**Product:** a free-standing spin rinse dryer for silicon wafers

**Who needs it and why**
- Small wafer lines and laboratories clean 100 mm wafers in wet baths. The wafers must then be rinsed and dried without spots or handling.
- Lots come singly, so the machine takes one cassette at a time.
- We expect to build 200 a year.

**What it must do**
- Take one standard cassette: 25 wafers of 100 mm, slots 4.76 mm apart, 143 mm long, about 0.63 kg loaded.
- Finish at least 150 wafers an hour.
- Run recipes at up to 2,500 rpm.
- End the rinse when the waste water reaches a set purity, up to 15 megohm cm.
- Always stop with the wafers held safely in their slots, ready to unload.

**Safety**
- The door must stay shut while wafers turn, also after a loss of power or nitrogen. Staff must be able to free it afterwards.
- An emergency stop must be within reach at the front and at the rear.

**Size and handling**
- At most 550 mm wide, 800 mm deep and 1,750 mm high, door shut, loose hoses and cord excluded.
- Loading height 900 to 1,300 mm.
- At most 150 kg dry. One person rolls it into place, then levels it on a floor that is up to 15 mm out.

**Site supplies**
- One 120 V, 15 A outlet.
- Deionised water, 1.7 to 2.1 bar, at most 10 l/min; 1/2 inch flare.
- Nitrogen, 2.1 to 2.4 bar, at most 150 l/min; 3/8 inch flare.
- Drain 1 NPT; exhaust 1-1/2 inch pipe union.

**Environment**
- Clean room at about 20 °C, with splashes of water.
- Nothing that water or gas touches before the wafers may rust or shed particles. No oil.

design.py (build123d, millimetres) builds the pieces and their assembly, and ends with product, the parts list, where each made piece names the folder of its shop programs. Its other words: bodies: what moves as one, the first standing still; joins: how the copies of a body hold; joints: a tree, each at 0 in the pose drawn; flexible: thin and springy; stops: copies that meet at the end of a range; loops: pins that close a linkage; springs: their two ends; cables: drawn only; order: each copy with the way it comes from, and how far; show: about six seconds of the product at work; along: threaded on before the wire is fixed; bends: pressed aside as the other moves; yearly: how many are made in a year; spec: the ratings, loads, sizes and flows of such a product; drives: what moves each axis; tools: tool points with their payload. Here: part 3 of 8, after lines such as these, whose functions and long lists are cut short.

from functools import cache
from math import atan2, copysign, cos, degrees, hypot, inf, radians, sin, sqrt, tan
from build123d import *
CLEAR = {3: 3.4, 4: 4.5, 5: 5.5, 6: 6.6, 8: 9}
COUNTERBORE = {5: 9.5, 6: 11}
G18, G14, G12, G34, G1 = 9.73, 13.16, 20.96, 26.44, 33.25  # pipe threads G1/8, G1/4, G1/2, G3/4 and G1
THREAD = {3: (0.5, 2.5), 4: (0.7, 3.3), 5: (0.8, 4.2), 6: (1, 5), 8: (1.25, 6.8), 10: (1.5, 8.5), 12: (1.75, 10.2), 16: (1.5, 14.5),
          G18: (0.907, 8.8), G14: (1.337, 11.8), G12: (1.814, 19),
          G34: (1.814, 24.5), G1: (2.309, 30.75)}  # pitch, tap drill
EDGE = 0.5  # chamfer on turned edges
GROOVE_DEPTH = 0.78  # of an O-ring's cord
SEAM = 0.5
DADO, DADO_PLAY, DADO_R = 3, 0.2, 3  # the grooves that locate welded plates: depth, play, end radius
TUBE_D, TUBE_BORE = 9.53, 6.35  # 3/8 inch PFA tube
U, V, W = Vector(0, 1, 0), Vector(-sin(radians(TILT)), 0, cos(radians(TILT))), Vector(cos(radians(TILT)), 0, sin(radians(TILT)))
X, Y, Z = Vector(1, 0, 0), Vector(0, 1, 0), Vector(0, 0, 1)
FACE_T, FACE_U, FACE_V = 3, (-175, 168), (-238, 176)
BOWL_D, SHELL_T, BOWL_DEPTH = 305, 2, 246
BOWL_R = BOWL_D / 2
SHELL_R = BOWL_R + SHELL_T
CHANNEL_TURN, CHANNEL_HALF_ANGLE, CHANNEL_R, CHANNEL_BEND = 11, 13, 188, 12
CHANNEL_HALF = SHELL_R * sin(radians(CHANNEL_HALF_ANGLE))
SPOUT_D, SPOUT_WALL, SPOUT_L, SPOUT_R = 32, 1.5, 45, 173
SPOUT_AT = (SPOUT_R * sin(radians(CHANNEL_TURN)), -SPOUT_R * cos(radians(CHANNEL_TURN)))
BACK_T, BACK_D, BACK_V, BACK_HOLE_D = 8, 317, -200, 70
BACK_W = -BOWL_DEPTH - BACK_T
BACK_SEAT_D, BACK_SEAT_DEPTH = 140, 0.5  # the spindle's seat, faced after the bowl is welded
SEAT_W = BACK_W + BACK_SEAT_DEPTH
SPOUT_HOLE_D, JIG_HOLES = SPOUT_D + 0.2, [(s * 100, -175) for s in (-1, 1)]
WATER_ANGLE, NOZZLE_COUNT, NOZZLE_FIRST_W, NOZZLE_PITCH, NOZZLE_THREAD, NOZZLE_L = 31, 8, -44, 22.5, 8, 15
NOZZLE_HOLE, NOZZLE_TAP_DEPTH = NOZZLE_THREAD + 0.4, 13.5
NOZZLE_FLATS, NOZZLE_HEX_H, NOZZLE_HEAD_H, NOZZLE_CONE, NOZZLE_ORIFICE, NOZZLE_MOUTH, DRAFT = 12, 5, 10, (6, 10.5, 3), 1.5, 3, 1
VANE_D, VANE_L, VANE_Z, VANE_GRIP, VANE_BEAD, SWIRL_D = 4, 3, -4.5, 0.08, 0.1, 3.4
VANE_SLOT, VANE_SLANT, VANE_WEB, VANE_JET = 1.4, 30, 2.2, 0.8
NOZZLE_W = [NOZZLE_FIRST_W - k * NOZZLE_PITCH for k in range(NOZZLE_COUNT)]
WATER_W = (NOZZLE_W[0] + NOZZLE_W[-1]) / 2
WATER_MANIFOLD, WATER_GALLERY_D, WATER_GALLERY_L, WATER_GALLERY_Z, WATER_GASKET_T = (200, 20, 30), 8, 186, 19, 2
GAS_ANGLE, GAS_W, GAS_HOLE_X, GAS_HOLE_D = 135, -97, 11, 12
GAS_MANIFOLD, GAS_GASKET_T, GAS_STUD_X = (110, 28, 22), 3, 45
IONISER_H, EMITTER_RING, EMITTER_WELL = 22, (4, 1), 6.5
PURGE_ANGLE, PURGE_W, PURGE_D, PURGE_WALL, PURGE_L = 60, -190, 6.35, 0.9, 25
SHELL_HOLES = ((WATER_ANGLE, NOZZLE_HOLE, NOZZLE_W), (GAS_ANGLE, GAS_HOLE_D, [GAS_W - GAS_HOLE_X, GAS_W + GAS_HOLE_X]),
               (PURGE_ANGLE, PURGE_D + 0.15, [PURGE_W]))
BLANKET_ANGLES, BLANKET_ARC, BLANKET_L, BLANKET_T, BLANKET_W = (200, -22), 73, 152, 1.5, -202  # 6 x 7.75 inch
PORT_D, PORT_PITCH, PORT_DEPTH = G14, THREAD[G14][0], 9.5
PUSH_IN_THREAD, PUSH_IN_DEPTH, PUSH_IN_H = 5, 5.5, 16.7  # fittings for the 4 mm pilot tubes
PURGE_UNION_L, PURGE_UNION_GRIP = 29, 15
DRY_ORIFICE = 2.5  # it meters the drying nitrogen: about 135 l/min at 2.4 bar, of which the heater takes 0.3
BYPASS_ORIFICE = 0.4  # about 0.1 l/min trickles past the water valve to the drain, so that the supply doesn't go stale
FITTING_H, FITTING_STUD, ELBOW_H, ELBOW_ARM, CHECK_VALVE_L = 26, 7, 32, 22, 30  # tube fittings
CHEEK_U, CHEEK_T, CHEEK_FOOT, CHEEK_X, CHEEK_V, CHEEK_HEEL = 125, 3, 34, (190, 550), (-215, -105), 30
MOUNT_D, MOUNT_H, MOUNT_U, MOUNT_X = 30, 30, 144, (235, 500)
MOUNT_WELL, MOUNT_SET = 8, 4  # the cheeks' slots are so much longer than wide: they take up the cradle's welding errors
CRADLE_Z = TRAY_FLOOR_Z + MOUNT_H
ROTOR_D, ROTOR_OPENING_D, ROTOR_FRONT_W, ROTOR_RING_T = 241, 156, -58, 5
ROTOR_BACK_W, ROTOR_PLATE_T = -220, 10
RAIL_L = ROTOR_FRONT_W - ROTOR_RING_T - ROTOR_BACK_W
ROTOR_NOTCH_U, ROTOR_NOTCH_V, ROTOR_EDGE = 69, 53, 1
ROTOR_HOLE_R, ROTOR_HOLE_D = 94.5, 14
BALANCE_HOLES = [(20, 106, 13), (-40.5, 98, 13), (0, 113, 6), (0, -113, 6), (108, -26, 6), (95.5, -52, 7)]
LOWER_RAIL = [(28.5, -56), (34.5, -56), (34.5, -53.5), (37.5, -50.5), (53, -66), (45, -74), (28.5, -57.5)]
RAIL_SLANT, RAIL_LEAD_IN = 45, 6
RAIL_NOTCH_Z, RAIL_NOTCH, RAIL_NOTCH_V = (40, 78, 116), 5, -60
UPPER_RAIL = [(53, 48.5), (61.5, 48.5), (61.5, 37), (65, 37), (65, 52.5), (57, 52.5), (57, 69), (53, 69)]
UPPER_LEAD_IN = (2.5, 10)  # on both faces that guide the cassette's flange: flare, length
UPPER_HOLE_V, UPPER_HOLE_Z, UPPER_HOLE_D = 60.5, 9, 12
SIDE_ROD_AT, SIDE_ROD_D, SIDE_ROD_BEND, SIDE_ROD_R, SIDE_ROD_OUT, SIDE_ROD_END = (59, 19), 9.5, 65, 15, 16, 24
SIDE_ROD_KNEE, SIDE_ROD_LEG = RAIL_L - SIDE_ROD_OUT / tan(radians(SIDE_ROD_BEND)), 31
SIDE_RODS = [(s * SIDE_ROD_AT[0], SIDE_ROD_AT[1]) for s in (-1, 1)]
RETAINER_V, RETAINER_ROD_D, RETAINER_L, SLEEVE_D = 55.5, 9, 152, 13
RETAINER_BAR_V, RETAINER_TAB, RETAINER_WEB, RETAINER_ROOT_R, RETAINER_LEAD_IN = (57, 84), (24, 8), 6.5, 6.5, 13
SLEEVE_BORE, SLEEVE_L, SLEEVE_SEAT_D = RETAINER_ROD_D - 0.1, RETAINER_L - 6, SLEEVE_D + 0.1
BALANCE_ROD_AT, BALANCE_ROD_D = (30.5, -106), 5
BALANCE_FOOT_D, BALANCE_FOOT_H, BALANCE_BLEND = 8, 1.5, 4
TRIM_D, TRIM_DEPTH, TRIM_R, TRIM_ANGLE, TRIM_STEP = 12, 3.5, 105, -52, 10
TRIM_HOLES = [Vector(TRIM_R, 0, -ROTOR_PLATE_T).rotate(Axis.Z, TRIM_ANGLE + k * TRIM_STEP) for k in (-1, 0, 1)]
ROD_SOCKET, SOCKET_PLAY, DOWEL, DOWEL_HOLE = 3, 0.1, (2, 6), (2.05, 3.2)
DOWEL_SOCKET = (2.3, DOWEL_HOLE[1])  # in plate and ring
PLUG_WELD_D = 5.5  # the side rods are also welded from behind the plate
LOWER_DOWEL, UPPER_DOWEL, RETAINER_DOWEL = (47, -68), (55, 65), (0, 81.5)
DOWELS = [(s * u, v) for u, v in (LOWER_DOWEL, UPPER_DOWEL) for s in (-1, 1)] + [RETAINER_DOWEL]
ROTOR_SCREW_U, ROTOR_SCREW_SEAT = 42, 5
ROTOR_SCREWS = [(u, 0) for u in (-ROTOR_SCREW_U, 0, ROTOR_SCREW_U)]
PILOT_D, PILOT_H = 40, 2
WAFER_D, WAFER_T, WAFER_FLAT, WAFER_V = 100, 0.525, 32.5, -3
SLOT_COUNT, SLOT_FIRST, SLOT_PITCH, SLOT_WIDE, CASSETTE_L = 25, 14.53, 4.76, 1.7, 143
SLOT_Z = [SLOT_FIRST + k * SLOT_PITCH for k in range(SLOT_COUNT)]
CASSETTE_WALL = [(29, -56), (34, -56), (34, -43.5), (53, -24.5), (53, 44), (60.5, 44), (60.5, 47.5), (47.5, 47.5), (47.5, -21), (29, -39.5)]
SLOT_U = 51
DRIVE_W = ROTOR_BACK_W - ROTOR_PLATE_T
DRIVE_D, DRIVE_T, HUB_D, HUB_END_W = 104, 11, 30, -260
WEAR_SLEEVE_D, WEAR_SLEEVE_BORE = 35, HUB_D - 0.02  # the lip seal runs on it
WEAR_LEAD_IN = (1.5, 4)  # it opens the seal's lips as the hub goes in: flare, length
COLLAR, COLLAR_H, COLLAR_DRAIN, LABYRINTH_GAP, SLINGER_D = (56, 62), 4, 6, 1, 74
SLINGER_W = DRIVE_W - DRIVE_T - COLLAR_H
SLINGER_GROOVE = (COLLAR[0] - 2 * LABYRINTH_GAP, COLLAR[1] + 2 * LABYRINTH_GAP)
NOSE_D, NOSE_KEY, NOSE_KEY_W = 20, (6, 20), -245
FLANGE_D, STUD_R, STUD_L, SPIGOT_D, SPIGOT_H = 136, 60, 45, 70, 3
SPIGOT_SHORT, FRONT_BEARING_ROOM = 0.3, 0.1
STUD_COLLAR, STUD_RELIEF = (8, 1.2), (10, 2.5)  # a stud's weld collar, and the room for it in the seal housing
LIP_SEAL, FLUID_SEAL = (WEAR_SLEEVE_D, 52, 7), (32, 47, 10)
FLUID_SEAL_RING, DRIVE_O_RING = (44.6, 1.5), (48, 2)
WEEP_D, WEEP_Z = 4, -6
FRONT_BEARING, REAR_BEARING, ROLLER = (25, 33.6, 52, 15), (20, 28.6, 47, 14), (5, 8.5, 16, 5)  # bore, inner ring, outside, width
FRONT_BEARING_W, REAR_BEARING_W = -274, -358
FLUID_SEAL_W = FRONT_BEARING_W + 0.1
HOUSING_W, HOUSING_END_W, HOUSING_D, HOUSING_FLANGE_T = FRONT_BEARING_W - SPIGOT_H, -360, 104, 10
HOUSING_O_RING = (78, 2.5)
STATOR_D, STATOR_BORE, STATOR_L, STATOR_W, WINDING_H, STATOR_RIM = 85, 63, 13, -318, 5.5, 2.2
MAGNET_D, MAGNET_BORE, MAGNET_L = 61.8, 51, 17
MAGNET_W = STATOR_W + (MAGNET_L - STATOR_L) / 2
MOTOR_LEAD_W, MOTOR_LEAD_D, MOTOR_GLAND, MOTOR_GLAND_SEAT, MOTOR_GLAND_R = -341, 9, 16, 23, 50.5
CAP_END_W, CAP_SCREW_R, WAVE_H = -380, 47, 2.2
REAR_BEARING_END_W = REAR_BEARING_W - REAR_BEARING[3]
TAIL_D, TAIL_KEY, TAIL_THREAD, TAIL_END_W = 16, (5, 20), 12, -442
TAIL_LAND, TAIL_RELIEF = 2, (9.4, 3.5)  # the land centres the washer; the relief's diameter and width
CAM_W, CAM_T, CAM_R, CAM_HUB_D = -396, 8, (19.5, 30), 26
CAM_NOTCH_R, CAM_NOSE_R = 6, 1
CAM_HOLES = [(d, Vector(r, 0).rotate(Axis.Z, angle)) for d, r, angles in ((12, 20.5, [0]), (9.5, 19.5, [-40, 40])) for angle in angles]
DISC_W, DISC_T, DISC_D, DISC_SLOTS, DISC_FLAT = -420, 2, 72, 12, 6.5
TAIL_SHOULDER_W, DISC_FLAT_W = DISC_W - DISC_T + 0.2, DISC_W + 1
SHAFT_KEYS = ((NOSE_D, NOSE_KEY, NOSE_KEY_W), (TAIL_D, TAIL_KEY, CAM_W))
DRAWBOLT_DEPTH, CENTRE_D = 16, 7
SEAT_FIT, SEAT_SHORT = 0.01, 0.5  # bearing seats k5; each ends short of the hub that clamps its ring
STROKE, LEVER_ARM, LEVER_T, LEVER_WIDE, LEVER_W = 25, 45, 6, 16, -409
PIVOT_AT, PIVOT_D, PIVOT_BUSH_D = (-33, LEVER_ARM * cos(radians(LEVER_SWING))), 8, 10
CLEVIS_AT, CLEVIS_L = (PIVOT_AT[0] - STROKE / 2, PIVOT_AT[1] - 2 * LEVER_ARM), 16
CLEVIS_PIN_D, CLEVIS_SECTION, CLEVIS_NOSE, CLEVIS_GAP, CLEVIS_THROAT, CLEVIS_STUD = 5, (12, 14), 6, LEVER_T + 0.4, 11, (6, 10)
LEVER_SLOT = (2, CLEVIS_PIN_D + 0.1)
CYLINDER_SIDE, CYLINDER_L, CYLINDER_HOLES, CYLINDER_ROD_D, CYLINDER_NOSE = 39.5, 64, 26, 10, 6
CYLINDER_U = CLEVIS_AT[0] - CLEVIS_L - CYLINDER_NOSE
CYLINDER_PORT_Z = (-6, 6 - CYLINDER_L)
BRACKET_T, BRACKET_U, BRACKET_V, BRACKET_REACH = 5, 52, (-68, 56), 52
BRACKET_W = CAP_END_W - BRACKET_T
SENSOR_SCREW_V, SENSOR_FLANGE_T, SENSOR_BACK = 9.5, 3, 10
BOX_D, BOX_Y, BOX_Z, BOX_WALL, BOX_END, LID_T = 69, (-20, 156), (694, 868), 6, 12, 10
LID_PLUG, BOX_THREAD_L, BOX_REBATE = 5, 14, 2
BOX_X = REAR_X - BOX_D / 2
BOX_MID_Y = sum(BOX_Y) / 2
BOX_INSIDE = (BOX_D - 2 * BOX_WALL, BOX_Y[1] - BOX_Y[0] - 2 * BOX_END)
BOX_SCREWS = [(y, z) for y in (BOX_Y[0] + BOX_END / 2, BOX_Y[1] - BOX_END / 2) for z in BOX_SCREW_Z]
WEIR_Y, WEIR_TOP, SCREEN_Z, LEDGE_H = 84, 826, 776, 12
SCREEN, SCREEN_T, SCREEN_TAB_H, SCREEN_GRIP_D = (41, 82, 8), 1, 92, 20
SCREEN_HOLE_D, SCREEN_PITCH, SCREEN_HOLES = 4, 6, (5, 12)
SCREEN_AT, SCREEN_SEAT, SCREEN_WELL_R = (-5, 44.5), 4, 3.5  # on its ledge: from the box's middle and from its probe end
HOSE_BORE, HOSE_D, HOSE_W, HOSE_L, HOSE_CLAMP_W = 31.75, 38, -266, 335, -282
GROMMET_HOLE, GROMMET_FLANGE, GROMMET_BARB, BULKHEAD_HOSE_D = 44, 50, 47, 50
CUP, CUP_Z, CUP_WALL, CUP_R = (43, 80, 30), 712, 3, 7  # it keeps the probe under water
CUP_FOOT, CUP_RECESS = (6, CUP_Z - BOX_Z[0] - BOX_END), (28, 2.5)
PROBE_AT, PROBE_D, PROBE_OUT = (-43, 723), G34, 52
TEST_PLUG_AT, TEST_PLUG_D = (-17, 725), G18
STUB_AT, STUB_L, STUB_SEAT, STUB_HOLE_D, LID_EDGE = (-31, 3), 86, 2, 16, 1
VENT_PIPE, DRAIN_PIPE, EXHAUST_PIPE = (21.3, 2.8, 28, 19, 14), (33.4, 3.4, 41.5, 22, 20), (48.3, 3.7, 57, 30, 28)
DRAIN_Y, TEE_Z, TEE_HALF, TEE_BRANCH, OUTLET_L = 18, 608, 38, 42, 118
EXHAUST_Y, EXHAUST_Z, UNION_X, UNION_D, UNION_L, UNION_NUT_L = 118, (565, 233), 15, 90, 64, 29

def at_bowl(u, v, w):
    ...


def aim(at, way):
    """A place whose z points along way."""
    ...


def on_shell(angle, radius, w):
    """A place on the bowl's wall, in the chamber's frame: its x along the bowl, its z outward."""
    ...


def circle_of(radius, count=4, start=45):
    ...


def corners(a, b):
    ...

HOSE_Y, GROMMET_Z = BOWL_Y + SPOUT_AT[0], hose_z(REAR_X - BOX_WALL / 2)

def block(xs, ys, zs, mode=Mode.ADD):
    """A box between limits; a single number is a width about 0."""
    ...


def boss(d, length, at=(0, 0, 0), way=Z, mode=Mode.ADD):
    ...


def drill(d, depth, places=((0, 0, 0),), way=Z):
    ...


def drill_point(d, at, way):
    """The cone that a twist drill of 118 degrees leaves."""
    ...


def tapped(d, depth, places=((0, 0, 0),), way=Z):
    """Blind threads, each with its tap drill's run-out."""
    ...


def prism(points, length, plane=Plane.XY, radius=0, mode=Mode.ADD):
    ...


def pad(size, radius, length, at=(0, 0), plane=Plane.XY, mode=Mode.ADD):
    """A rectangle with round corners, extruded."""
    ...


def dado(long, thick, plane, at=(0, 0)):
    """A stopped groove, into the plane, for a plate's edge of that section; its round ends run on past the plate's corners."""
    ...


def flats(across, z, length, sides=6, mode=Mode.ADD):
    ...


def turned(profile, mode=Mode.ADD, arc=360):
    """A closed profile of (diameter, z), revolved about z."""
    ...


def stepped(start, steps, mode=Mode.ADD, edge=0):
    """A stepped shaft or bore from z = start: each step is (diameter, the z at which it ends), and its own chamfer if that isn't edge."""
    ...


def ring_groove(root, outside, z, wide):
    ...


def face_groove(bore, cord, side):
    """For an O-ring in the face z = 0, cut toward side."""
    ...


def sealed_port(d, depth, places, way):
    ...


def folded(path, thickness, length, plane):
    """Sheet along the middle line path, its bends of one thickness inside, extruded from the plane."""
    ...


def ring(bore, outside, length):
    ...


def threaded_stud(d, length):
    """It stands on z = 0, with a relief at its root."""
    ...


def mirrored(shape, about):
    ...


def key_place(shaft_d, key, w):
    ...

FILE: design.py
def make_bowl_shell():
    """Rolled sheet, open along the drain channel; z is w."""
    with BuildPart() as shell:
        with BuildSketch(Plane.XZ.rotated((0, 0, CHANNEL_TURN + CHANNEL_HALF_ANGLE - 90))):
            with Locations((BOWL_R, -BOWL_DEPTH)):
                Rectangle(SHELL_T, BOWL_DEPTH - FACE_T, align=Align.MIN)
        revolve(axis=Axis.Z, revolution_arc=360 - 2 * CHANNEL_HALF_ANGLE)
        for angle, d, places in SHELL_HOLES:
            with Locations(*[on_shell(angle, BOWL_R, w) for w in places]):
                Cylinder(d / 2, 4 * SHELL_T, mode=Mode.SUBTRACT)
    return shell.part


def make_drain_channel():
    side = CHANNEL_HALF + SHELL_T / 2
    top, floor = -SHELL_R * cos(radians(CHANNEL_HALF_ANGLE)), -CHANNEL_R - SHELL_T / 2
    with BuildPart() as channel:
        with BuildSketch():
            with BuildLine():
                FilletPolyline((-side + SHELL_T / 2, top), (-side + SHELL_T / 2, -CHANNEL_R), (side - SHELL_T / 2, -CHANNEL_R),
                               (side - SHELL_T / 2, top), radius=CHANNEL_BEND)
                FilletPolyline((-side - SHELL_T / 2, top), (-side - SHELL_T / 2, floor - SHELL_T / 2), (side + SHELL_T / 2, floor - SHELL_T / 2),
                               (side + SHELL_T / 2, top), radius=CHANNEL_BEND + SHELL_T)
                for s in (-1, 1):
                    Line((s * side - SHELL_T / 2, top), (s * side + SHELL_T / 2, top))
            make_face()
        extrude(amount=BOWL_DEPTH - FACE_T)
    return channel.part


def make_bowl_back():
    with BuildPart() as back:
        boss(BACK_D, BACK_T)
        block(2 * CHEEK_U, (BACK_V, 0), (0, BACK_T))
        drill(BACK_SEAT_D, BACK_SEAT_DEPTH)
        drill(BACK_HOLE_D, BACK_T)
        drill(SPOUT_HOLE_D, BACK_T, [SPOUT_AT])
        drill(CLEAR[6], BACK_T, JIG_HOLES)
    return back.part


def make_spout():
    return ring(SPOUT_D - 2 * SPOUT_WALL, SPOUT_D, SPOUT_L)


def make_purge_stub():
    return ring(PURGE_D - 2 * PURGE_WALL, PURGE_D, PURGE_L)


def make_purge_union():
    """Compression elbow, 1/4 to 3/8 inch, whose orifice meters the idle purge; the stub enters at z = 0, the tube from -x."""
    corner = Z * PURGE_UNION_L
    with BuildPart() as union:
        boss(11, PURGE_UNION_L)
        flats(14.3, 0, 12.5)
        with Locations(corner):
            Box(16, 16, 16)
        boss(14, PURGE_UNION_L, corner, -X)
        with BuildSketch(Plane(corner - X * PURGE_UNION_L, z_dir=X)):
            RegularPolygon(17.5 / 2, 6, major_radius=False)
        extrude(amount=14)
        stepped(0, [(PURGE_D, PURGE_UNION_GRIP), (4.8, 19), (0.8, 21), (4.8, PURGE_UNION_L)], Mode.SUBTRACT)
        drill(TUBE_BORE, PURGE_UNION_L + 3, [corner + X * 3], -X)
    return union.part


def make_right_cheek():
    """The web's inner face is y = 0 and the foot's underside z = 0. The foot turns outward, where a key reaches its screws."""
    bend = 2 * CHEEK_T
    upper = [at_bowl(0, v, w) for v, w in ((CHEEK_V[0], -FACE_T), (CHEEK_V[1], -FACE_T), (CHEEK_V[1], BACK_W - 8))]
    web = [(CHEEK_X[0], bend), (CHEEK_X[1], bend), (CHEEK_X[1], CHEEK_HEEL), *[(p.X, p.Z - CRADLE_Z) for p in upper], (CHEEK_X[0], CHEEK_HEEL)]
    with BuildPart() as cheek:
        folded([(CHEEK_FOOT, CHEEK_T / 2), (CHEEK_T / 2, CHEEK_T / 2), (CHEEK_T / 2, CHEEK_HEEL)], CHEEK_T, CHEEK_X[1] - CHEEK_X[0], Plane.YZ)
        prism([(x - CHEEK_X[0], z) for x, z in web], -CHEEK_T, Plane.XZ)
        with BuildSketch():
            with Locations(*[(x - CHEEK_X[0], MOUNT_U - CHEEK_U) for x in MOUNT_X]):
                SlotCenterToCenter(MOUNT_SET, CLEAR[8])
        extrude(amount=CHEEK_T, mode=Mode.SUBTRACT)
    return cheek.part


def make_left_cheek():
    return mirrored(make_right_cheek(), Plane.XZ)


NOZZLE_X = [(w - WATER_W, 0) for w in NOZZLE_W]


def make_water_manifold():
    long, wide, high = WATER_MANIFOLD
    with BuildPart() as manifold:
        block(long, wide, (0, high))
        drill(WATER_GALLERY_D, WATER_GALLERY_L, [(-long / 2, 0, WATER_GALLERY_Z)], X)
        tapped(PORT_D, PORT_DEPTH, [(-long / 2, 0, WATER_GALLERY_Z)], X)
        drill(NOZZLE_THREAD, NOZZLE_TAP_DEPTH, NOZZLE_X)
        drill(THREAD[NOZZLE_THREAD][1], WATER_GALLERY_Z, NOZZLE_X)
    return manifold.part


def make_water_gasket():
    with BuildPart() as gasket:
        pad(WATER_MANIFOLD, 2, WATER_GASKET_T)
        drill(NOZZLE_HOLE, WATER_GASKET_T, NOZZLE_X)
    return gasket.part


def make_nozzle():
    """Cone nozzle; it screws through the bowl's wall and clamps the manifold. It gives about 1 l/min at 2.1 bar."""
    tip, (nose, base, rise), lean = -NOZZLE_HEAD_H, NOZZLE_CONE, 2 * tan(radians(DRAFT))
    throat, seat_end = tip + (NOZZLE_MOUTH - NOZZLE_ORIFICE) / 2, VANE_Z + VANE_L
    with BuildPart() as nozzle:
        with BuildSketch():
            RegularPolygon(NOZZLE_FLATS / 2, 6, major_radius=False)
        extrude(amount=-NOZZLE_HEX_H, taper=DRAFT)
        turned([(0, tip), (nose, tip), (base, tip + rise), (base + lean * (NOZZLE_HEAD_H - rise), 0), (0, 0)])
        boss(NOZZLE_THREAD, NOZZLE_L)
        chamfer(nozzle.edges().sort_by(Axis.Z)[-1], EDGE)
        for z, radius in ((-NOZZLE_HEX_H, EDGE), (0, (NOZZLE_HOLE - NOZZLE_THREAD) / 2)):
            fillet(nozzle.edges().filter_by(GeomType.CIRCLE).filter_by_position(Axis.Z, z - 0.1, z + 0.1), radius)
        # orifice, swirl chamber, the vane's seat and the bead that keeps it there
        turned([(0, tip), (NOZZLE_MOUTH, tip), (NOZZLE_ORIFICE, throat), (NOZZLE_ORIFICE, tip + 2), (SWIRL_D, tip + rise), (SWIRL_D, VANE_Z),
                (VANE_D, VANE_Z), (VANE_D, seat_end), (VANE_D - 2 * VANE_BEAD, seat_end + 2 * VANE_BEAD),
                (VANE_D + 2 * VANE_BEAD, seat_end + 2 * EDGE), (VANE_D + lean * (NOZZLE_L - seat_end), NOZZLE_L), (0, NOZZLE_L)],
               Mode.SUBTRACT)
    return nozzle.part


def make_nozzle_vane():
    """Two slanted slots spin the water, and a jet through the middle fills the cone"""
    with BuildPart() as vane:
        stepped(-VANE_L / 2, [(VANE_D + VANE_GRIP, VANE_L / 2)], edge=0.2)
        with PolarLocations((VANE_WEB + VANE_D) / 2, 2):
            Box(VANE_D, VANE_SLOT, 2 * VANE_L, rotation=(VANE_SLANT, 0, 0), mode=Mode.SUBTRACT)
        drill(VANE_JET, VANE_L, [Z * -VANE_L / 2])
    return vane.part


GAS_STUDS = [(s * GAS_STUD_X, 0) for s in (-1, 1)]
GAS_HOLES = [(s * GAS_HOLE_X, 0) for s in (-1, 1)]
GAS_ROOM, GAS_ROOM_H, EMITTER_HOLE = (2 * GAS_HOLE_X + GAS_HOLE_D + 2, GAS_HOLE_D + 0.5), 19, 4
EMITTER_RING_Z = GAS_MANIFOLD[2] - GROOVE_DEPTH * EMITTER_RING[1] / 2


def make_gas_manifold():
    long, wide, high = GAS_MANIFOLD
    with BuildPart() as manifold:
        pad(GAS_MANIFOLD, 4, high)
        pad(GAS_ROOM, 6, GAS_ROOM_H, mode=Mode.SUBTRACT)
        drill(CLEAR[5], high, GAS_STUDS)
        drill(EMITTER_HOLE, high, GAS_HOLES)  # the static eliminator's emitters, each through an O-ring
        drill(EMITTER_WELL, GROOVE_DEPTH * EMITTER_RING[1], [(x, y, high) for x, y in GAS_HOLES], -Z)
        drill(PORT_D, PORT_DEPTH, [(0, -wide / 2, high / 2)], Y)
    return manifold.part


def make_gas_gasket():
    with BuildPart() as gasket:
        pad(GAS_MANIFOLD, 4, GAS_GASKET_T)
        pad(GAS_ROOM, 6, GAS_GASKET_T, mode=Mode.SUBTRACT)
        drill(CLEAR[5], GAS_GASKET_T, GAS_STUDS)
    return gasket.part


def make_static_eliminator():
    with BuildPart() as unit:
        pad(GAS_MANIFOLD, 4, IONISER_H)
        chamfer(unit.faces().sort_by(Axis.Z)[-1].edges(), 2)
        drill(CLEAR[5], IONISER_H, GAS_STUDS)
        for place in GAS_HOLES:
            boss(EMITTER_HOLE, 6, place, -Z)
            boss(1.2, GAS_MANIFOLD[2], place, -Z)
    return unit.part


def make_blanket():
    """Silicone heater with two disc thermostats; its middle lies on +x."""
    with BuildPart() as blanket:
        with BuildSketch(Plane.XZ.rotated((0, 0, -BLANKET_ARC / 2))):
            with Locations((SHELL_R + 0.05, 0)):
                Rectangle(BLANKET_T, BLANKET_L, align=Align.MIN)
        revolve(axis=Axis.Z, revolution_arc=BLANKET_ARC)
        for z in (BLANKET_L / 4, BLANKET_L / 2):
            boss(16, 8, (SHELL_R + 0.8, 0, z), X)
    return blanket.part


def make_tube_fitting():
    """Male connector, G1/4 to a flare for 3/8 inch tube, with its nut; its shoulder is z = 0."""
    with BuildPart() as fitting:
        stepped(-FITTING_STUD, [(PORT_D, 0), (14, 8), (18, FITTING_H - 3), (14, FITTING_H)])
        flats(17, 0, 6)
        drill(TUBE_BORE, FITTING_H + FITTING_STUD, [Z * -FITTING_STUD])
    return fitting.part


def make_gas_restrictor(orifice=DRY_ORIFICE):
    """A male connector with an orifice"""
    with BuildPart() as restrictor:
        add(make_tube_fitting())
        boss(TUBE_BORE, 2 * orifice)
        drill(orifice, 2 * orifice)
    return restrictor.part


def make_corner_fitting(high, *arms):
    """An elbow or tee on a G1/4 stem, with a flare nut on each arm. It is turned to its tubes, then set by the lock nut on z = 0."""
    corner = Z * high
    with BuildPart() as fitting:
        stepped(-FITTING_STUD, [(PORT_D, 0), (14, high)])
        flats(17, 0, 6)
        with Locations(corner):
            Box(15, 15, 15)
        for way in arms:
            boss(14, ELBOW_ARM, corner, way)
            boss(18, ELBOW_ARM - 11, corner + way * 9.5, way)
        for way in arms:
            drill(TUBE_BORE, ELBOW_ARM, [corner], way)
        drill(TUBE_BORE + 1, high + FITTING_STUD + 4, [Z * -FITTING_STUD])
    return fitting.part


def make_bypass_tee():
    """A run tee with an orifice in its branch"""
    branch = Vector(TUBE_BORE, 0, ELBOW_H)
    with BuildPart() as tee:
        add(make_corner_fitting(ELBOW_H, Z, X))
        boss(TUBE_BORE, 2, branch, X)
        drill(BYPASS_ORIFICE, 2, [branch], X)
    return tee.part


def make_check_valve():
    """G1/4 at both ends; it passes toward +z. Its shoulder is z = 0."""
    with BuildPart() as valve:
        stepped(-FITTING_STUD, [(PORT_D, 0), (18, CHECK_VALVE_L)])
        flats(19, CHECK_VALVE_L - 14, 14)
        stepped(-FITTING_STUD, [(TUBE_BORE, CHECK_VALVE_L - PORT_DEPTH), (PORT_D, CHECK_VALVE_L)], Mode.SUBTRACT)
    return valve.part


# Rotor: its pieces stand on the rotor plate's front face, z = 0


def make_rotor_plate():
    with BuildPart() as plate:
        boss(ROTOR_D, ROTOR_PLATE_T, way=-Z)
        chamfer(plate.edges().filter_by(GeomType.CIRCLE), ROTOR_EDGE)
        drill(*DOWEL_SOCKET, DOWELS, -Z)
        for d, places in ((SIDE_ROD_D, SIDE_RODS), (RETAINER_ROD_D, [(0, RETAINER_V)]), (BALANCE_FOOT_D, [BALANCE_ROD_AT])):
            drill(d + SOCKET_PLAY, ROD_SOCKET, places, -Z)
        for u, v in SIDE_RODS:
            drill_point(SIDE_ROD_D + SOCKET_PLAY, (u, v, -ROD_SOCKET), -Z)
        drill(PLUG_WELD_D, ROTOR_PLATE_T, SIDE_RODS, -Z)
        drill(PILOT_D, PILOT_H, [(0, 0, -ROTOR_PLATE_T)])
        drill(CLEAR[6], ROTOR_PLATE_T, ROTOR_SCREWS, -Z)
        drill(COUNTERBORE[6], ROTOR_SCREW_SEAT, ROTOR_SCREWS, -Z)
        drill(TRIM_D, TRIM_DEPTH, TRIM_HOLES)
        for at in TRIM_HOLES:
            drill_point(TRIM_D, at + Z * TRIM_DEPTH, Z)
    return plate.part

def make_rotor_ring():
    with BuildPart() as front:
        with BuildSketch():
            Circle(ROTOR_D / 2)
            Circle(ROTOR_OPENING_D / 2, mode=Mode.SUBTRACT)
            # way in for the cassette's flanges
            RectangleRounded(2 * ROTOR_NOTCH_U, ROTOR_NOTCH_V, 5, align=(Align.CENTER, Align.MIN), mode=Mode.SUBTRACT)
        extrude(amount=ROTOR_RING_T)
        chamfer(front.faces().sort_by(Axis.Z)[-1].edges(), ROTOR_EDGE)
        drill(*DOWEL_SOCKET, DOWELS)
        drill(BALANCE_FOOT_D + SOCKET_PLAY, ROD_SOCKET, [BALANCE_ROD_AT])
        drill(ROTOR_HOLE_D, ROTOR_RING_T, circle_of(ROTOR_HOLE_R, start=0))
        for u, v, d in BALANCE_HOLES:
            drill(d, ROTOR_RING_T, [(u, v)])
    return front.part


def dowel_holes(at):
    for z, way in ((0, Z), (RAIL_L, -Z)):
        drill(*DOWEL_HOLE, [(*at, z)], way)


def make_right_lower_rail():
    ledge, lead = LOWER_RAIL[0][1], RAIL_LEAD_IN
    with BuildPart() as rail:
        prism(LOWER_RAIL, RAIL_L)
        with BuildSketch(Plane.XZ.offset(-RAIL_NOTCH_V)):  # water leaves the cassette's feet here
            with Locations(*[(0, z) for z in RAIL_NOTCH_Z]):
                SlotCenterToCenter(2 * LOWER_RAIL[3][0], RAIL_NOTCH)
        extrude(amount=RAIL_NOTCH_V, mode=Mode.SUBTRACT)
        prism([(ledge - lead, RAIL_L), (ledge + lead, RAIL_L - 2 * lead), (ledge + lead, RAIL_L)], ROTOR_D / 2, Plane.YZ, mode=Mode.SUBTRACT)
        dowel_holes(LOWER_DOWEL)
    return rail.part


def make_left_lower_rail():
    return mirrored(make_right_lower_rail(), Plane.YZ)


def make_right_upper_rail():
    (lip, under), (flare, lead) = UPPER_RAIL[1], UPPER_LEAD_IN
    with BuildPart() as rail:
        prism(UPPER_RAIL, RAIL_L)
        for z, more in ((RAIL_L - lead, 0), (RAIL_L, flare)):
            with BuildSketch(Plane.XY.offset(z)):
                Rectangle(lip + more, under + more, align=Align.MIN)
        loft(ruled=True, mode=Mode.SUBTRACT)
        drill(UPPER_HOLE_D, ROTOR_D / 2, [(0, UPPER_HOLE_V, RAIL_L / 2 + s * UPPER_HOLE_Z) for s in (-1, 1)], X)
        dowel_holes(UPPER_DOWEL)
    return rail.part


def make_left_upper_rail():
    return mirrored(make_right_upper_rail(), Plane.YZ)


def make_side_rod():
    """Bent outward at the front, and milled flat where it lies on the ring."""
    way = Vector(sin(radians(SIDE_ROD_BEND)), 0, cos(radians(SIDE_ROD_BEND)))
    with BuildPart() as rod:
        with BuildLine() as path:
            FilletPolyline(Z * -ROD_SOCKET, Z * SIDE_ROD_KNEE, Z * SIDE_ROD_KNEE + way * SIDE_ROD_LEG, radius=SIDE_ROD_R)
        with BuildSketch(Plane.XY.offset(-ROD_SOCKET)):
            Circle(SIDE_ROD_D / 2)
        sweep(path=path.line)
        split(bisect_by=Plane.XY.offset(RAIL_L), keep=Keep.BOTTOM)
        split(bisect_by=Plane.YZ.offset(SIDE_ROD_END), keep=Keep.BOTTOM)
    return rod.part


def make_retainer_bar():
    """It backs the sleeved rod that keeps the wafers in their slots."""
    low, (wide, thick) = RETAINER_BAR_V[0], RETAINER_TAB
    with BuildPart() as bar:
        block(RETAINER_WEB, RETAINER_BAR_V, (0, RAIL_L))
        block(wide, RETAINER_BAR_V, (RAIL_L - thick, RAIL_L))
        fillet(bar.edges().filter_by(Axis.Y).group_by(Axis.Z)[1].sort_by(Axis.X)[1:3], RETAINER_ROOT_R)
        prism([(low, RAIL_L), (low, RETAINER_L), (low + RETAINER_LEAD_IN, RAIL_L)], wide, Plane.YZ.offset(-wide / 2), mode=Mode.SUBTRACT)
        drill(SLEEVE_SEAT_D, RAIL_L, [(0, RETAINER_V)])
        dowel_holes(RETAINER_DOWEL)
    return bar.part


def make_retainer_rod():
    with BuildPart() as rod:
        boss(RETAINER_ROD_D, RETAINER_L + ROD_SOCKET, Z * -ROD_SOCKET)
        chamfer(rod.edges().sort_by(Axis.Z)[-1], EDGE)
    return rod.part


def make_retainer_sleeve():
    return ring(SLEEVE_BORE, SLEEVE_D, SLEEVE_L)


def make_balance_rod():
    foot = [(BALANCE_FOOT_D, BALANCE_FOOT_H), (BALANCE_ROD_D, BALANCE_FOOT_H + BALANCE_BLEND)]
    end = RAIL_L + ROD_SOCKET - SEAM
    with BuildPart() as rod:
        turned([(0, -ROD_SOCKET), (BALANCE_FOOT_D, -ROD_SOCKET), *foot, *[(d, RAIL_L - z) for d, z in foot[::-1]], (BALANCE_FOOT_D, end), (0, end)])
    return rod.part


def make_cassette():
    """Wafer slots 100; the crossbar end is z = 0."""
    rest = WAFER_D / 2 * 2 ** 0.5 - WAFER_V  # the wafer lies in a vee of 90 degrees
    top = CASSETTE_WALL[6][1]
    with BuildPart() as cassette:
        for s in (-1, 1):
            prism([(s * u, v) for u, v in CASSETTE_WALL], CASSETTE_L)
        block(2 * SLOT_U, (-22, -8), (0, 4))
        prism([(-SLOT_U, 30), (-SLOT_U, -22), (-31, -42), (31, -42), (SLOT_U, -22), (SLOT_U, 30)], -3, Plane.XY.offset(CASSETTE_L))
        with BuildSketch(*[Plane.XY.offset(z - SLOT_WIDE / 2) for z in SLOT_Z]):
            Polygon((-SLOT_U, top), (-SLOT_U, SLOT_U - rest), (0, -rest), (SLOT_U, SLOT_U - rest), (SLOT_U, top), align=None)
        extrude(amount=SLOT_WIDE, mode=Mode.SUBTRACT)
    return cassette.part


def make_wafer():
    """Wafer 100, its flat up."""
    with BuildPart() as wafer:
        boss(WAFER_D, WAFER_T)
        block(WAFER_D, ((WAFER_D ** 2 - WAFER_FLAT ** 2) ** 0.5 / 2, WAFER_D), (0, WAFER_T), Mode.SUBTRACT)
    return wafer.part


# Spindle and motor: most pieces have z = 0 on their front face or shoulder, the spacer and the two seals on their rear face


def keyway_top(bore, key):
    return bore / 2 + 0.4 * key[0] + 0.3


def keyway(bore, key, zs):
    block((0, keyway_top(bore, key)), key[0], zs, Mode.SUBTRACT)


def make_drive_plate():
    """Its O-ring and the drawbolt's bonded seal keep the water from the keyway."""
    front, slinger, end = PILOT_H - 0.2, SLINGER_W - DRIVE_W, HUB_END_W - DRIVE_W
    with BuildPart() as plate:
        stepped(front, [(PILOT_D - 0.04, 0), (DRIVE_D, -DRIVE_T), (SLINGER_D, slinger), (HUB_D, end)], edge=EDGE)
        ring_groove(*SLINGER_GROOVE, slinger + COLLAR_H / 2, COLLAR_H)
        stepped(front, [(NOSE_D, end)], Mode.SUBTRACT, EDGE)
        face_groove(*DRIVE_O_RING, -1)
        keyway(NOSE_D, NOSE_KEY, (end, PILOT_H))
        drill(6, DRIVE_T, ROTOR_SCREWS[::2], -Z)
    return plate.part


def make_wear_sleeve():
    """Hardened and plunge-ground. It is pressed on the drive plate's hub with sealant."""
    end, (flare, lead) = HUB_END_W - SLINGER_W, WEAR_LEAD_IN
    with BuildPart() as sleeve:
        turned([(0, 0), (WEAR_SLEEVE_D, 0), (WEAR_SLEEVE_D, end + lead), (WEAR_SLEEVE_D - 2 * flare, end + SEAT_SHORT), (0, end + SEAT_SHORT)])
        drill(WEAR_SLEEVE_BORE, -end, way=-Z)
        chamfer(sleeve.edges().filter_by(GeomType.CIRCLE).group_by(Axis.Z)[-1], EDGE)
    return sleeve.part


def make_shaft():
    steps = [(NOSE_D - 0.03, HUB_END_W - SEAT_SHORT), (FRONT_BEARING[0] + SEAT_FIT, FRONT_BEARING_W - FRONT_BEARING[3]), (31, MAGNET_W + 4),
             (MAGNET_BORE + 4, MAGNET_W), (MAGNET_BORE - 0.04, MAGNET_W - MAGNET_L), (26, REAR_BEARING_W),
             (REAR_BEARING[0] + SEAT_FIT, REAR_BEARING_END_W + SEAT_SHORT), (TAIL_D - 0.03, TAIL_SHOULDER_W),
             (TAIL_THREAD, TAIL_SHOULDER_W - TAIL_LAND, 0), (TAIL_RELIEF[0], TAIL_SHOULDER_W - TAIL_LAND - TAIL_RELIEF[1]),
             (TAIL_THREAD, TAIL_END_W, 0)]
    with BuildPart() as shaft:
        stepped(0, [(d, w - DRIVE_W, *own) for d, w, *own in steps], edge=EDGE)
        chamfer(shaft.edges().filter_by(GeomType.CIRCLE).sort_by(Axis.Z)[0], 1.2)
        tapped(6, DRAWBOLT_DEPTH, way=-Z)
        for z, way in ((0, -1), (TAIL_END_W - DRIVE_W, 1)):  # centres, 60 degrees
            turned([(0, z), (CENTRE_D, z), (0, z + way * CENTRE_D / 2 / tan(radians(30)))], Mode.SUBTRACT)
        for d, key, w in SHAFT_KEYS:
            with BuildSketch(key_place(d, key, w - DRIVE_W)):
                SlotOverall(key[1], key[0])
            extrude(amount=key[0], mode=Mode.SUBTRACT)
        block((DISC_FLAT, TAIL_D), TAIL_D, (TAIL_END_W - DRIVE_W, DISC_FLAT_W - DRIVE_W), Mode.SUBTRACT)  # drives the speed disc
    return shaft.part


def make_seal_spacer():
    """Magnetic steel, which closes the fluid seal's field."""
    long = HUB_END_W - FRONT_BEARING_W
    with BuildPart() as spacer:
        stepped(0, [(FLUID_SEAL[0], long)], edge=EDGE)
        stepped(0, [(FRONT_BEARING[0] + 0.05, long)], Mode.SUBTRACT, EDGE)
    return spacer.part


def make_seal_housing():
    front, end, bearing = -BOWL_DEPTH - SEAT_W, HOUSING_W - SEAT_W, FRONT_BEARING_W - SEAT_W
    with BuildPart() as housing:
        stepped(front, [(BACK_HOLE_D - 0.1, 0), (FLANGE_D, end)], edge=EDGE)
        turned([(COLLAR[0], front), (COLLAR[1], front), (COLLAR[1], front + COLLAR_H), (COLLAR[0], front + COLLAR_H)])
        block(COLLAR_DRAIN, (-COLLAR[1], 0), (front, front + COLLAR_H), Mode.SUBTRACT)  # what gets inside the collar runs out here
        stepped(front, [(LIP_SEAL[1], 0, 0.8), (WEAR_SLEEVE_D + 6, FLUID_SEAL_W + FLUID_SEAL[2] - SEAT_W), (FLUID_SEAL[1], bearing, 0.8),
                        (SPIGOT_D, end)], Mode.SUBTRACT, EDGE)
        face_groove(*HOUSING_O_RING, -1)
        drill(CLEAR[6], -end, circle_of(STUD_R), -Z)
        drill(*STUD_RELIEF, circle_of(STUD_R), -Z)
        drill(WEEP_D, FLANGE_D / 2, [(0, 0, WEEP_Z)], -Y)  # weep hole between the two seals
    return housing.part


def make_lip_seal():
    """The room between its two lips is packed with PFPE grease, so that neither runs dry."""
    shaft, outside, wide = LIP_SEAL
    with BuildPart() as seal:
        turned([(shaft, 0), (outside, 0), (outside, wide), (outside - 3, wide), (outside - 3, 1.5), (shaft + 5, 1.5), (shaft + 4, wide - 1),
                (shaft + 1.5, wide - 1), (shaft, wide - 2.5), (shaft + 2.5, 1.2), (shaft, 0.4)])
    return seal.part


def make_fluid_seal():
    """Its rim lies between the housing's shoulder and the front bearing's outer ring."""
    shaft, outside, wide = FLUID_SEAL
    with BuildPart() as seal:
        boss(outside - 0.04, wide)
        stepped(0, [(outside - 3, 0.5), (shaft + 0.15, wide)], Mode.SUBTRACT)
        ring_groove(FLUID_SEAL_RING[0], outside, wide / 2, 2)
    return seal.part


def make_motor_housing():
    end = HOUSING_END_W - HOUSING_W
    nose, shoulder = SPIGOT_H - SPIGOT_SHORT, SPIGOT_H - FRONT_BEARING[3] - FRONT_BEARING_ROOM
    with BuildPart() as housing:
        stepped(nose, [(SPIGOT_D - 0.04, 0), (FLANGE_D, -HOUSING_FLANGE_T), (HOUSING_D, end)], edge=EDGE)
        stepped(nose,
                [(FRONT_BEARING[2], shoulder), (46, shoulder - 8), (STATOR_D - STATOR_RIM, STATOR_W - HOUSING_W, 0), (STATOR_D + 0.05, end)],
                Mode.SUBTRACT, EDGE)
        drill(CLEAR[6], HOUSING_FLANGE_T, circle_of(STUD_R), -Z)
        tapped(4, 14, [(x, y, end) for x, y in circle_of(CAP_SCREW_R)])
        drill(MOTOR_GLAND, HOUSING_D, [(0, 0, MOTOR_LEAD_W - HOUSING_W)], Y)
        drill(MOTOR_GLAND_SEAT, HOUSING_D, [(0, MOTOR_GLAND_R, MOTOR_LEAD_W - HOUSING_W)], Y)
    return housing.part


def make_motor_cap():
    end = CAP_END_W - HOUSING_END_W
    with BuildPart() as cap:
        stepped(4, [(STATOR_D, 0), (HOUSING_D, end)], edge=EDGE)
        stepped(4, [(REAR_BEARING[2] + 0.02, REAR_BEARING_END_W - WAVE_H - HOUSING_END_W), (36, end)], Mode.SUBTRACT, EDGE)  # the bearing floats
        drill(CLEAR[4], -end, circle_of(CAP_SCREW_R), -Z)
    return cap.part


def make_stator():
    outer, inner = STATOR_D - 2 * STATOR_RIM, STATOR_BORE + 2.6
    with BuildPart() as stator:
        stepped(WINDING_H, [(outer, 0), (STATOR_D, -STATOR_L), (outer, -STATOR_L - WINDING_H)])
        stepped(WINDING_H, [(inner, 0), (STATOR_BORE, -STATOR_L), (inner, -STATOR_L - WINDING_H)], Mode.SUBTRACT)
        with Locations((0, 0, WINDING_H), (0, 0, -STATOR_L - WINDING_H)):
            with PolarLocations((outer + inner) / 4, 18):
                Box(10, 1, 1.5 * WINDING_H, mode=Mode.SUBTRACT)  # between the coils
    return stator.part


def make_magnet_ring():
    return ring(MAGNET_BORE, MAGNET_D, MAGNET_L)


def make_wave_washer():
    """Three waves, at its working height; free, it is 3.9 high."""
    wave = (WAVE_H - 0.6) / 2
    rims = [Edge.make_spline([(r * cos(radians(a)), r * sin(radians(a)), wave + wave * cos(radians(3 * a))) for a in range(0, 360, 10)],
                             periodic=True) for r in (19.6, 23.3)]
    with BuildPart() as washer:
        extrude(Face.make_surface_from_curves(*rims), amount=0.6, dir=Z)
    return washer.part


# Positioner


def make_cam():
    """Heart cam, rising evenly from its notch toward -x, where the cassette stands upright."""
    low, high = CAM_R
    flank = [Vector(-cos(radians(a)), sin(radians(a))) * (low + (high - low) * a / 180) for a in range(0, 181, 30)]
    front, end = REAR_BEARING_END_W - CAM_W, DISC_W - CAM_W
    with BuildPart() as cam:
        with BuildSketch() as heart:
            with BuildLine():
                arc = ThreePointArc(*flank[:3])
                for point in flank[4::2]:
                    arc = TangentArc(arc @ 1, point, tangent=arc % 1)
                mirror(about=Plane.XZ)
            make_face()
            for tip, radius in ((flank[0], CAM_NOTCH_R), (flank[-1], CAM_NOSE_R)):
                fillet(heart.vertices().sort_by_distance(tip)[0], radius)
        extrude(amount=CAM_T, dir=-Z)
        stepped(end, [(CAM_HUB_D, front)], edge=EDGE)
        stepped(end, [(TAIL_D, front)], Mode.SUBTRACT, EDGE)
        keyway(TAIL_D, TAIL_KEY, (end, front))
        for d, at in CAM_HOLES:
            drill(d, CAM_T, [at], -Z)
    return cam.part


def make_speed_disc():
    with BuildPart() as disc:
        with BuildSketch():
            Circle(DISC_D / 2)
            Circle(TAIL_D / 2 + 0.1, mode=Mode.SUBTRACT)
            with Locations((DISC_FLAT + 0.1, 0)):
                Rectangle(TAIL_D / 2, TAIL_D, align=(Align.MIN, Align.CENTER))
            with PolarLocations(DISC_D / 2, DISC_SLOTS):
                Rectangle(14, 8, mode=Mode.SUBTRACT)
        extrude(amount=DISC_T)
    return disc.part


SENSOR_W = DISC_W - DISC_T / 2


def make_positioner_bracket():
    """A channel: one flange takes the cylinder, the other the speed sensor."""
    left, right, middle = CYLINDER_U + BRACKET_T / 2, BRACKET_U - BRACKET_T / 2, -BRACKET_T / 2
    rod = Vector(CYLINDER_U, CLEVIS_AT[1], LEVER_W - CAP_END_W)
    with BuildPart() as bracket:
        folded([(left, -BRACKET_REACH), (left, middle), (right, middle), (right, -BRACKET_REACH)], BRACKET_T, BRACKET_V[1] - BRACKET_V[0],
               Plane.XZ.offset(-BRACKET_V[1]))
        drill(36, BRACKET_T, way=-Z)
        drill(CLEAR[4], BRACKET_T, circle_of(CAP_SCREW_R), -Z)
        drill(5, BRACKET_T, [PIVOT_AT], -Z)
        drill(CYLINDER_ROD_D + 4, BRACKET_T, [rod], X)
        drill(CLEAR[5], BRACKET_T, [rod + Vector(0, a, b) for a, b in corners(CYLINDER_HOLES, CYLINDER_HOLES)], X)
        drill(3, BRACKET_T, [(BRACKET_U, s * SENSOR_SCREW_V, SENSOR_W - CAP_END_W) for s in (-1, 1)], -X)
        pad((9, 15), 1, -BRACKET_T, (0, SENSOR_W - CAP_END_W), Plane.YZ.offset(BRACKET_U), Mode.SUBTRACT)
    return bracket.part


POST_L, POST_BORE = BRACKET_W - LEVER_W + LEVER_T / 2 + 0.1, 5.2


def make_pivot_post():
    with BuildPart() as post:
        stepped(0, [(LEVER_WIDE - 2, POST_L - LEVER_T - 0.2), (PIVOT_D - 0.05, POST_L)], edge=0.3)
        drill(POST_BORE, POST_L)
    return post.part


def make_lever():
    """About its pivot, hanging toward -y."""
    with BuildPart() as lever:
        with BuildSketch(Plane.XY.offset(-LEVER_T / 2)):
            SlotCenterPoint((0, -LEVER_ARM - 0.5), (0, 0), LEVER_WIDE)
            Circle(PIVOT_BUSH_D / 2, mode=Mode.SUBTRACT)
            with Locations((0, -LEVER_ARM)):
                Circle(ROLLER[0] / 2, mode=Mode.SUBTRACT)
            with Locations((0, -2 * LEVER_ARM - 0.5)):
                SlotCenterToCenter(*LEVER_SLOT, rotation=90, mode=Mode.SUBTRACT)
        extrude(amount=LEVER_T)
    return lever.part


def make_pivot_bush():
    return ring(PIVOT_D, PIVOT_BUSH_D + 0.04, LEVER_T)


ROLLER_STAND = CAM_W - (CAM_T + ROLLER[3]) / 2 - LEVER_W - LEVER_T / 2


def make_roller_spacer():
    return ring(ROLLER[0] + 0.1, 8, ROLLER_STAND)


def make_clevis():
    """About its pin, the threaded stud toward -x."""
    stud = threaded_stud(*CLEVIS_STUD)
    with BuildPart() as clevis:
        block((-CLEVIS_L, CLEVIS_NOSE), *CLEVIS_SECTION)
        block((-CLEVIS_THROAT, CLEVIS_NOSE), CLEVIS_SECTION[0], CLEVIS_GAP, Mode.SUBTRACT)
        with Locations(aim(X * -CLEVIS_L, -X)):
            add(stud)
        Cylinder(CLEVIS_PIN_D / 2 - 0.01, CLEVIS_SECTION[1], mode=Mode.SUBTRACT)
    return clevis.part


def make_cylinder_body():
    """Its front face is z = 0."""
    with BuildPart() as body:
        pad((CYLINDER_SIDE, CYLINDER_SIDE), 4, -CYLINDER_L)
        for s in (-1, 1):
            block((s * (CYLINDER_SIDE / 2 - 4), s * CYLINDER_SIDE), 5.2, (12 - CYLINDER_L, -12), Mode.SUBTRACT)  # sensor grooves
        drill(5, 10, corners(CYLINDER_HOLES, CYLINDER_HOLES), -Z)
        drill(CYLINDER_ROD_D + 0.1, CYLINDER_L - 12, way=-Z)
        drill(PUSH_IN_THREAD, PUSH_IN_DEPTH, [(0, -CYLINDER_SIDE / 2, z) for z in CYLINDER_PORT_Z], Y)
    return body.part


def make_cylinder_rod():
    with BuildPart() as rod:
        stepped(12 - CYLINDER_L, [(CYLINDER_ROD_D, CYLINDER_NOSE)])
        drill(6, 12, [(0, 0, CYLINDER_NOSE)], -Z)
    return rod.part


def make_speed_sensor():
    """An optical fork that reaches through the bracket toward -x."""
    reach = BRACKET_U - DISC_D / 2
    with BuildPart() as sensor:
        block((0, SENSOR_FLANGE_T), 2 * SENSOR_SCREW_V + 7, 14)
        block((-reach - 6, SENSOR_BACK), 8, 14)
        block((-reach - 6, 2 - reach), 8, 5, Mode.SUBTRACT)
        drill(CLEAR[3], SENSOR_FLANGE_T, [(0, s * SENSOR_SCREW_V, 0) for s in (-1, 1)], X)
    return sensor.part


# Drain box: its plates lie about the box's middle, the underside of its floor on z = 0

BOX_H = BOX_Z[1] - BOX_Z[0]
LEDGE_L = WEIR_Y - BOX_WALL / 2 - BOX_Y[0] - BOX_END
CUP_X = BOX_X + (CUP[0] - BOX_INSIDE[0]) / 2
CUP_PORT = (PROBE_AT[0] - CUP_X, 0, PROBE_AT[1] - CUP_Z)


def make_box_floor():
    with BuildPart() as floor:
        block(BOX_D, BOX_INSIDE[1] + 2 * BOX_REBATE, (0, BOX_END))
        sealed_port(G1, BOX_END, [(0, y - BOX_MID_Y) for y in (DRAIN_Y, EXHAUST_Y)], Z)
        dado(BOX_INSIDE[0], BOX_WALL, Plane.XY.offset(BOX_END - DADO), (0, WEIR_Y - BOX_MID_Y))
    return floor.part


def make_box_end():
    """Its inner face, toward -y, is rebated for the walls and the floor."""
    with BuildPart() as end:
        block(BOX_D, (BOX_REBATE - BOX_END / 2, BOX_END / 2), (0, BOX_H))
        block(BOX_INSIDE[0], BOX_END, (BOX_END, BOX_H))
        tapped(4, BOX_THREAD_L, [(BOX_D / 2, 0, z - BOX_Z[0]) for _, z in BOX_SCREWS[:2]], -X)
    return end.part


def make_box_probe_end():
    with BuildPart() as end:
        add(mirrored(make_box_end(), Plane.XZ))
        with Locations((0, BOX_END / 2, SCREEN_Z - LEDGE_H / 2 - BOX_Z[0])):  # groove for the screen's ledge
            Box(BOX_D, 2 * BOX_REBATE, LEDGE_H + DADO_PLAY, mode=Mode.SUBTRACT)
        for (x, z), d in ((PROBE_AT, PROBE_D), (TEST_PLUG_AT, TEST_PLUG_D)):
            sealed_port(d, BOX_END, [(x - BOX_X, -BOX_END / 2, z - BOX_Z[0])], Y)
    return end.part


def make_box_outer_wall():
    with BuildPart() as wall:
        block(BOX_WALL, BOX_INSIDE[1] + 2 * BOX_REBATE, (BOX_END, BOX_H))
    return wall.part


def make_box_inner_wall():
    with BuildPart() as wall:
        add(make_box_outer_wall())
        drill(GROMMET_HOLE, BOX_WALL, [(-BOX_WALL / 2, HOSE_Y - BOX_MID_Y, GROMMET_Z - BOX_Z[0])], X)
    return wall.part


def make_hose_grommet():
    """As it sits on the sloping hose; the wall's middle is z = 0."""
    half, slope = BOX_WALL / 2, Vector(0, W.Z, W.X)
    with BuildPart() as grommet:
        turned([(0, -half - 3), (GROMMET_HOLE - 1, -half - 3), (GROMMET_BARB, -half), (GROMMET_HOLE, -half), (GROMMET_HOLE, half),
                (GROMMET_FLANGE, half), (GROMMET_FLANGE - 2, half + 3), (0, half + 3)])
        drill(HOSE_D, HOSE_D, [slope * -HOSE_D / 2], slope)
    return grommet.part


def make_weir():
    """It stands well above the screen and keeps the water from the exhaust; the gas passes over it."""
    with BuildPart() as weir:
        block(BOX_INSIDE[0], BOX_WALL, (BOX_END - DADO, WEIR_TOP - BOX_Z[0]))
    return weir.part


def make_probe_cup():
    """The rinse water falls into it and runs over its rim; the box's end shuts it at y = 0"""
    wide, long, high = CUP
    with BuildPart() as cup:
        block(wide, (0, long), (0, high))
        block(wide, (0, CUP_FOOT[0]), (-CUP_FOOT[1], 0))
        pad((wide - 2 * CUP_WALL, 2 * (long - CUP_WALL)), CUP_R, high, plane=Plane.XY.offset(CUP_WALL), mode=Mode.SUBTRACT)
        drill(*CUP_RECESS, [CUP_PORT], Y)
    return cup.part


def make_screen_ledge():
    """A deck from the probe end, y = 0, to the weir; the screen sits in its well, over a window."""
    with BuildPart() as ledge:
        block(BOX_INSIDE[0], (-BOX_REBATE, LEDGE_L), (-LEDGE_H, 0))
        pad([side + 2 * SEAM for side in SCREEN], SCREEN_WELL_R, -SCREEN[2], SCREEN_AT, mode=Mode.SUBTRACT)
        pad([side - 2 * SCREEN_SEAT for side in SCREEN], SCREEN_WELL_R, -LEDGE_H, SCREEN_AT, mode=Mode.SUBTRACT)
    return ledge.part


def make_screen():
    """Steel, which doesn't float. One end rises past the weir as a tab to lift it by, and ends just under the lid."""
    (wide, long, rim), t = SCREEN, SCREEN_T
    x, y, relief = (wide - t) / 2, (long - t) / 2, 3 * t
    with BuildPart() as screen:
        folded([(-x, rim), (-x, t / 2), (x, t / 2), (x, rim)], t, long - 2 * relief, Plane.XZ.offset(relief - long / 2))
        folded([(-y, rim), (-y, t / 2), (y, t / 2), (y, SCREEN_TAB_H)], t, wide - 2 * relief, Plane.YZ.offset(relief - wide / 2))
        with GridLocations(SCREEN_PITCH, SCREEN_PITCH, *SCREEN_HOLES):
            drill(SCREEN_HOLE_D, t)
        drill(SCREEN_GRIP_D, t, [(0, long / 2, SCREEN_TAB_H - 0.75 * SCREEN_GRIP_D)], -Y)
    return screen.part


def make_box_lid():
    stub = (STUB_AT[0] - BOX_X, STUB_AT[1] - BOX_MID_Y, LID_T)
    with BuildPart() as lid:
        block(BOX_D - 2 * SEAM, BOX_Y[1] - BOX_Y[0], (0, LID_T))
        chamfer(lid.faces().sort_by(Axis.Z)[-1].edges(), LID_EDGE)
        pad((BOX_INSIDE[0] - 0.6, BOX_INSIDE[1] - 0.6), 3, -LID_PLUG)
        drill(VENT_PIPE[0] + DADO_PLAY, LID_T - STUB_SEAT, [stub], -Z)
        drill(STUB_HOLE_D, LID_T + LID_PLUG, [stub], -Z)
    return lid.part
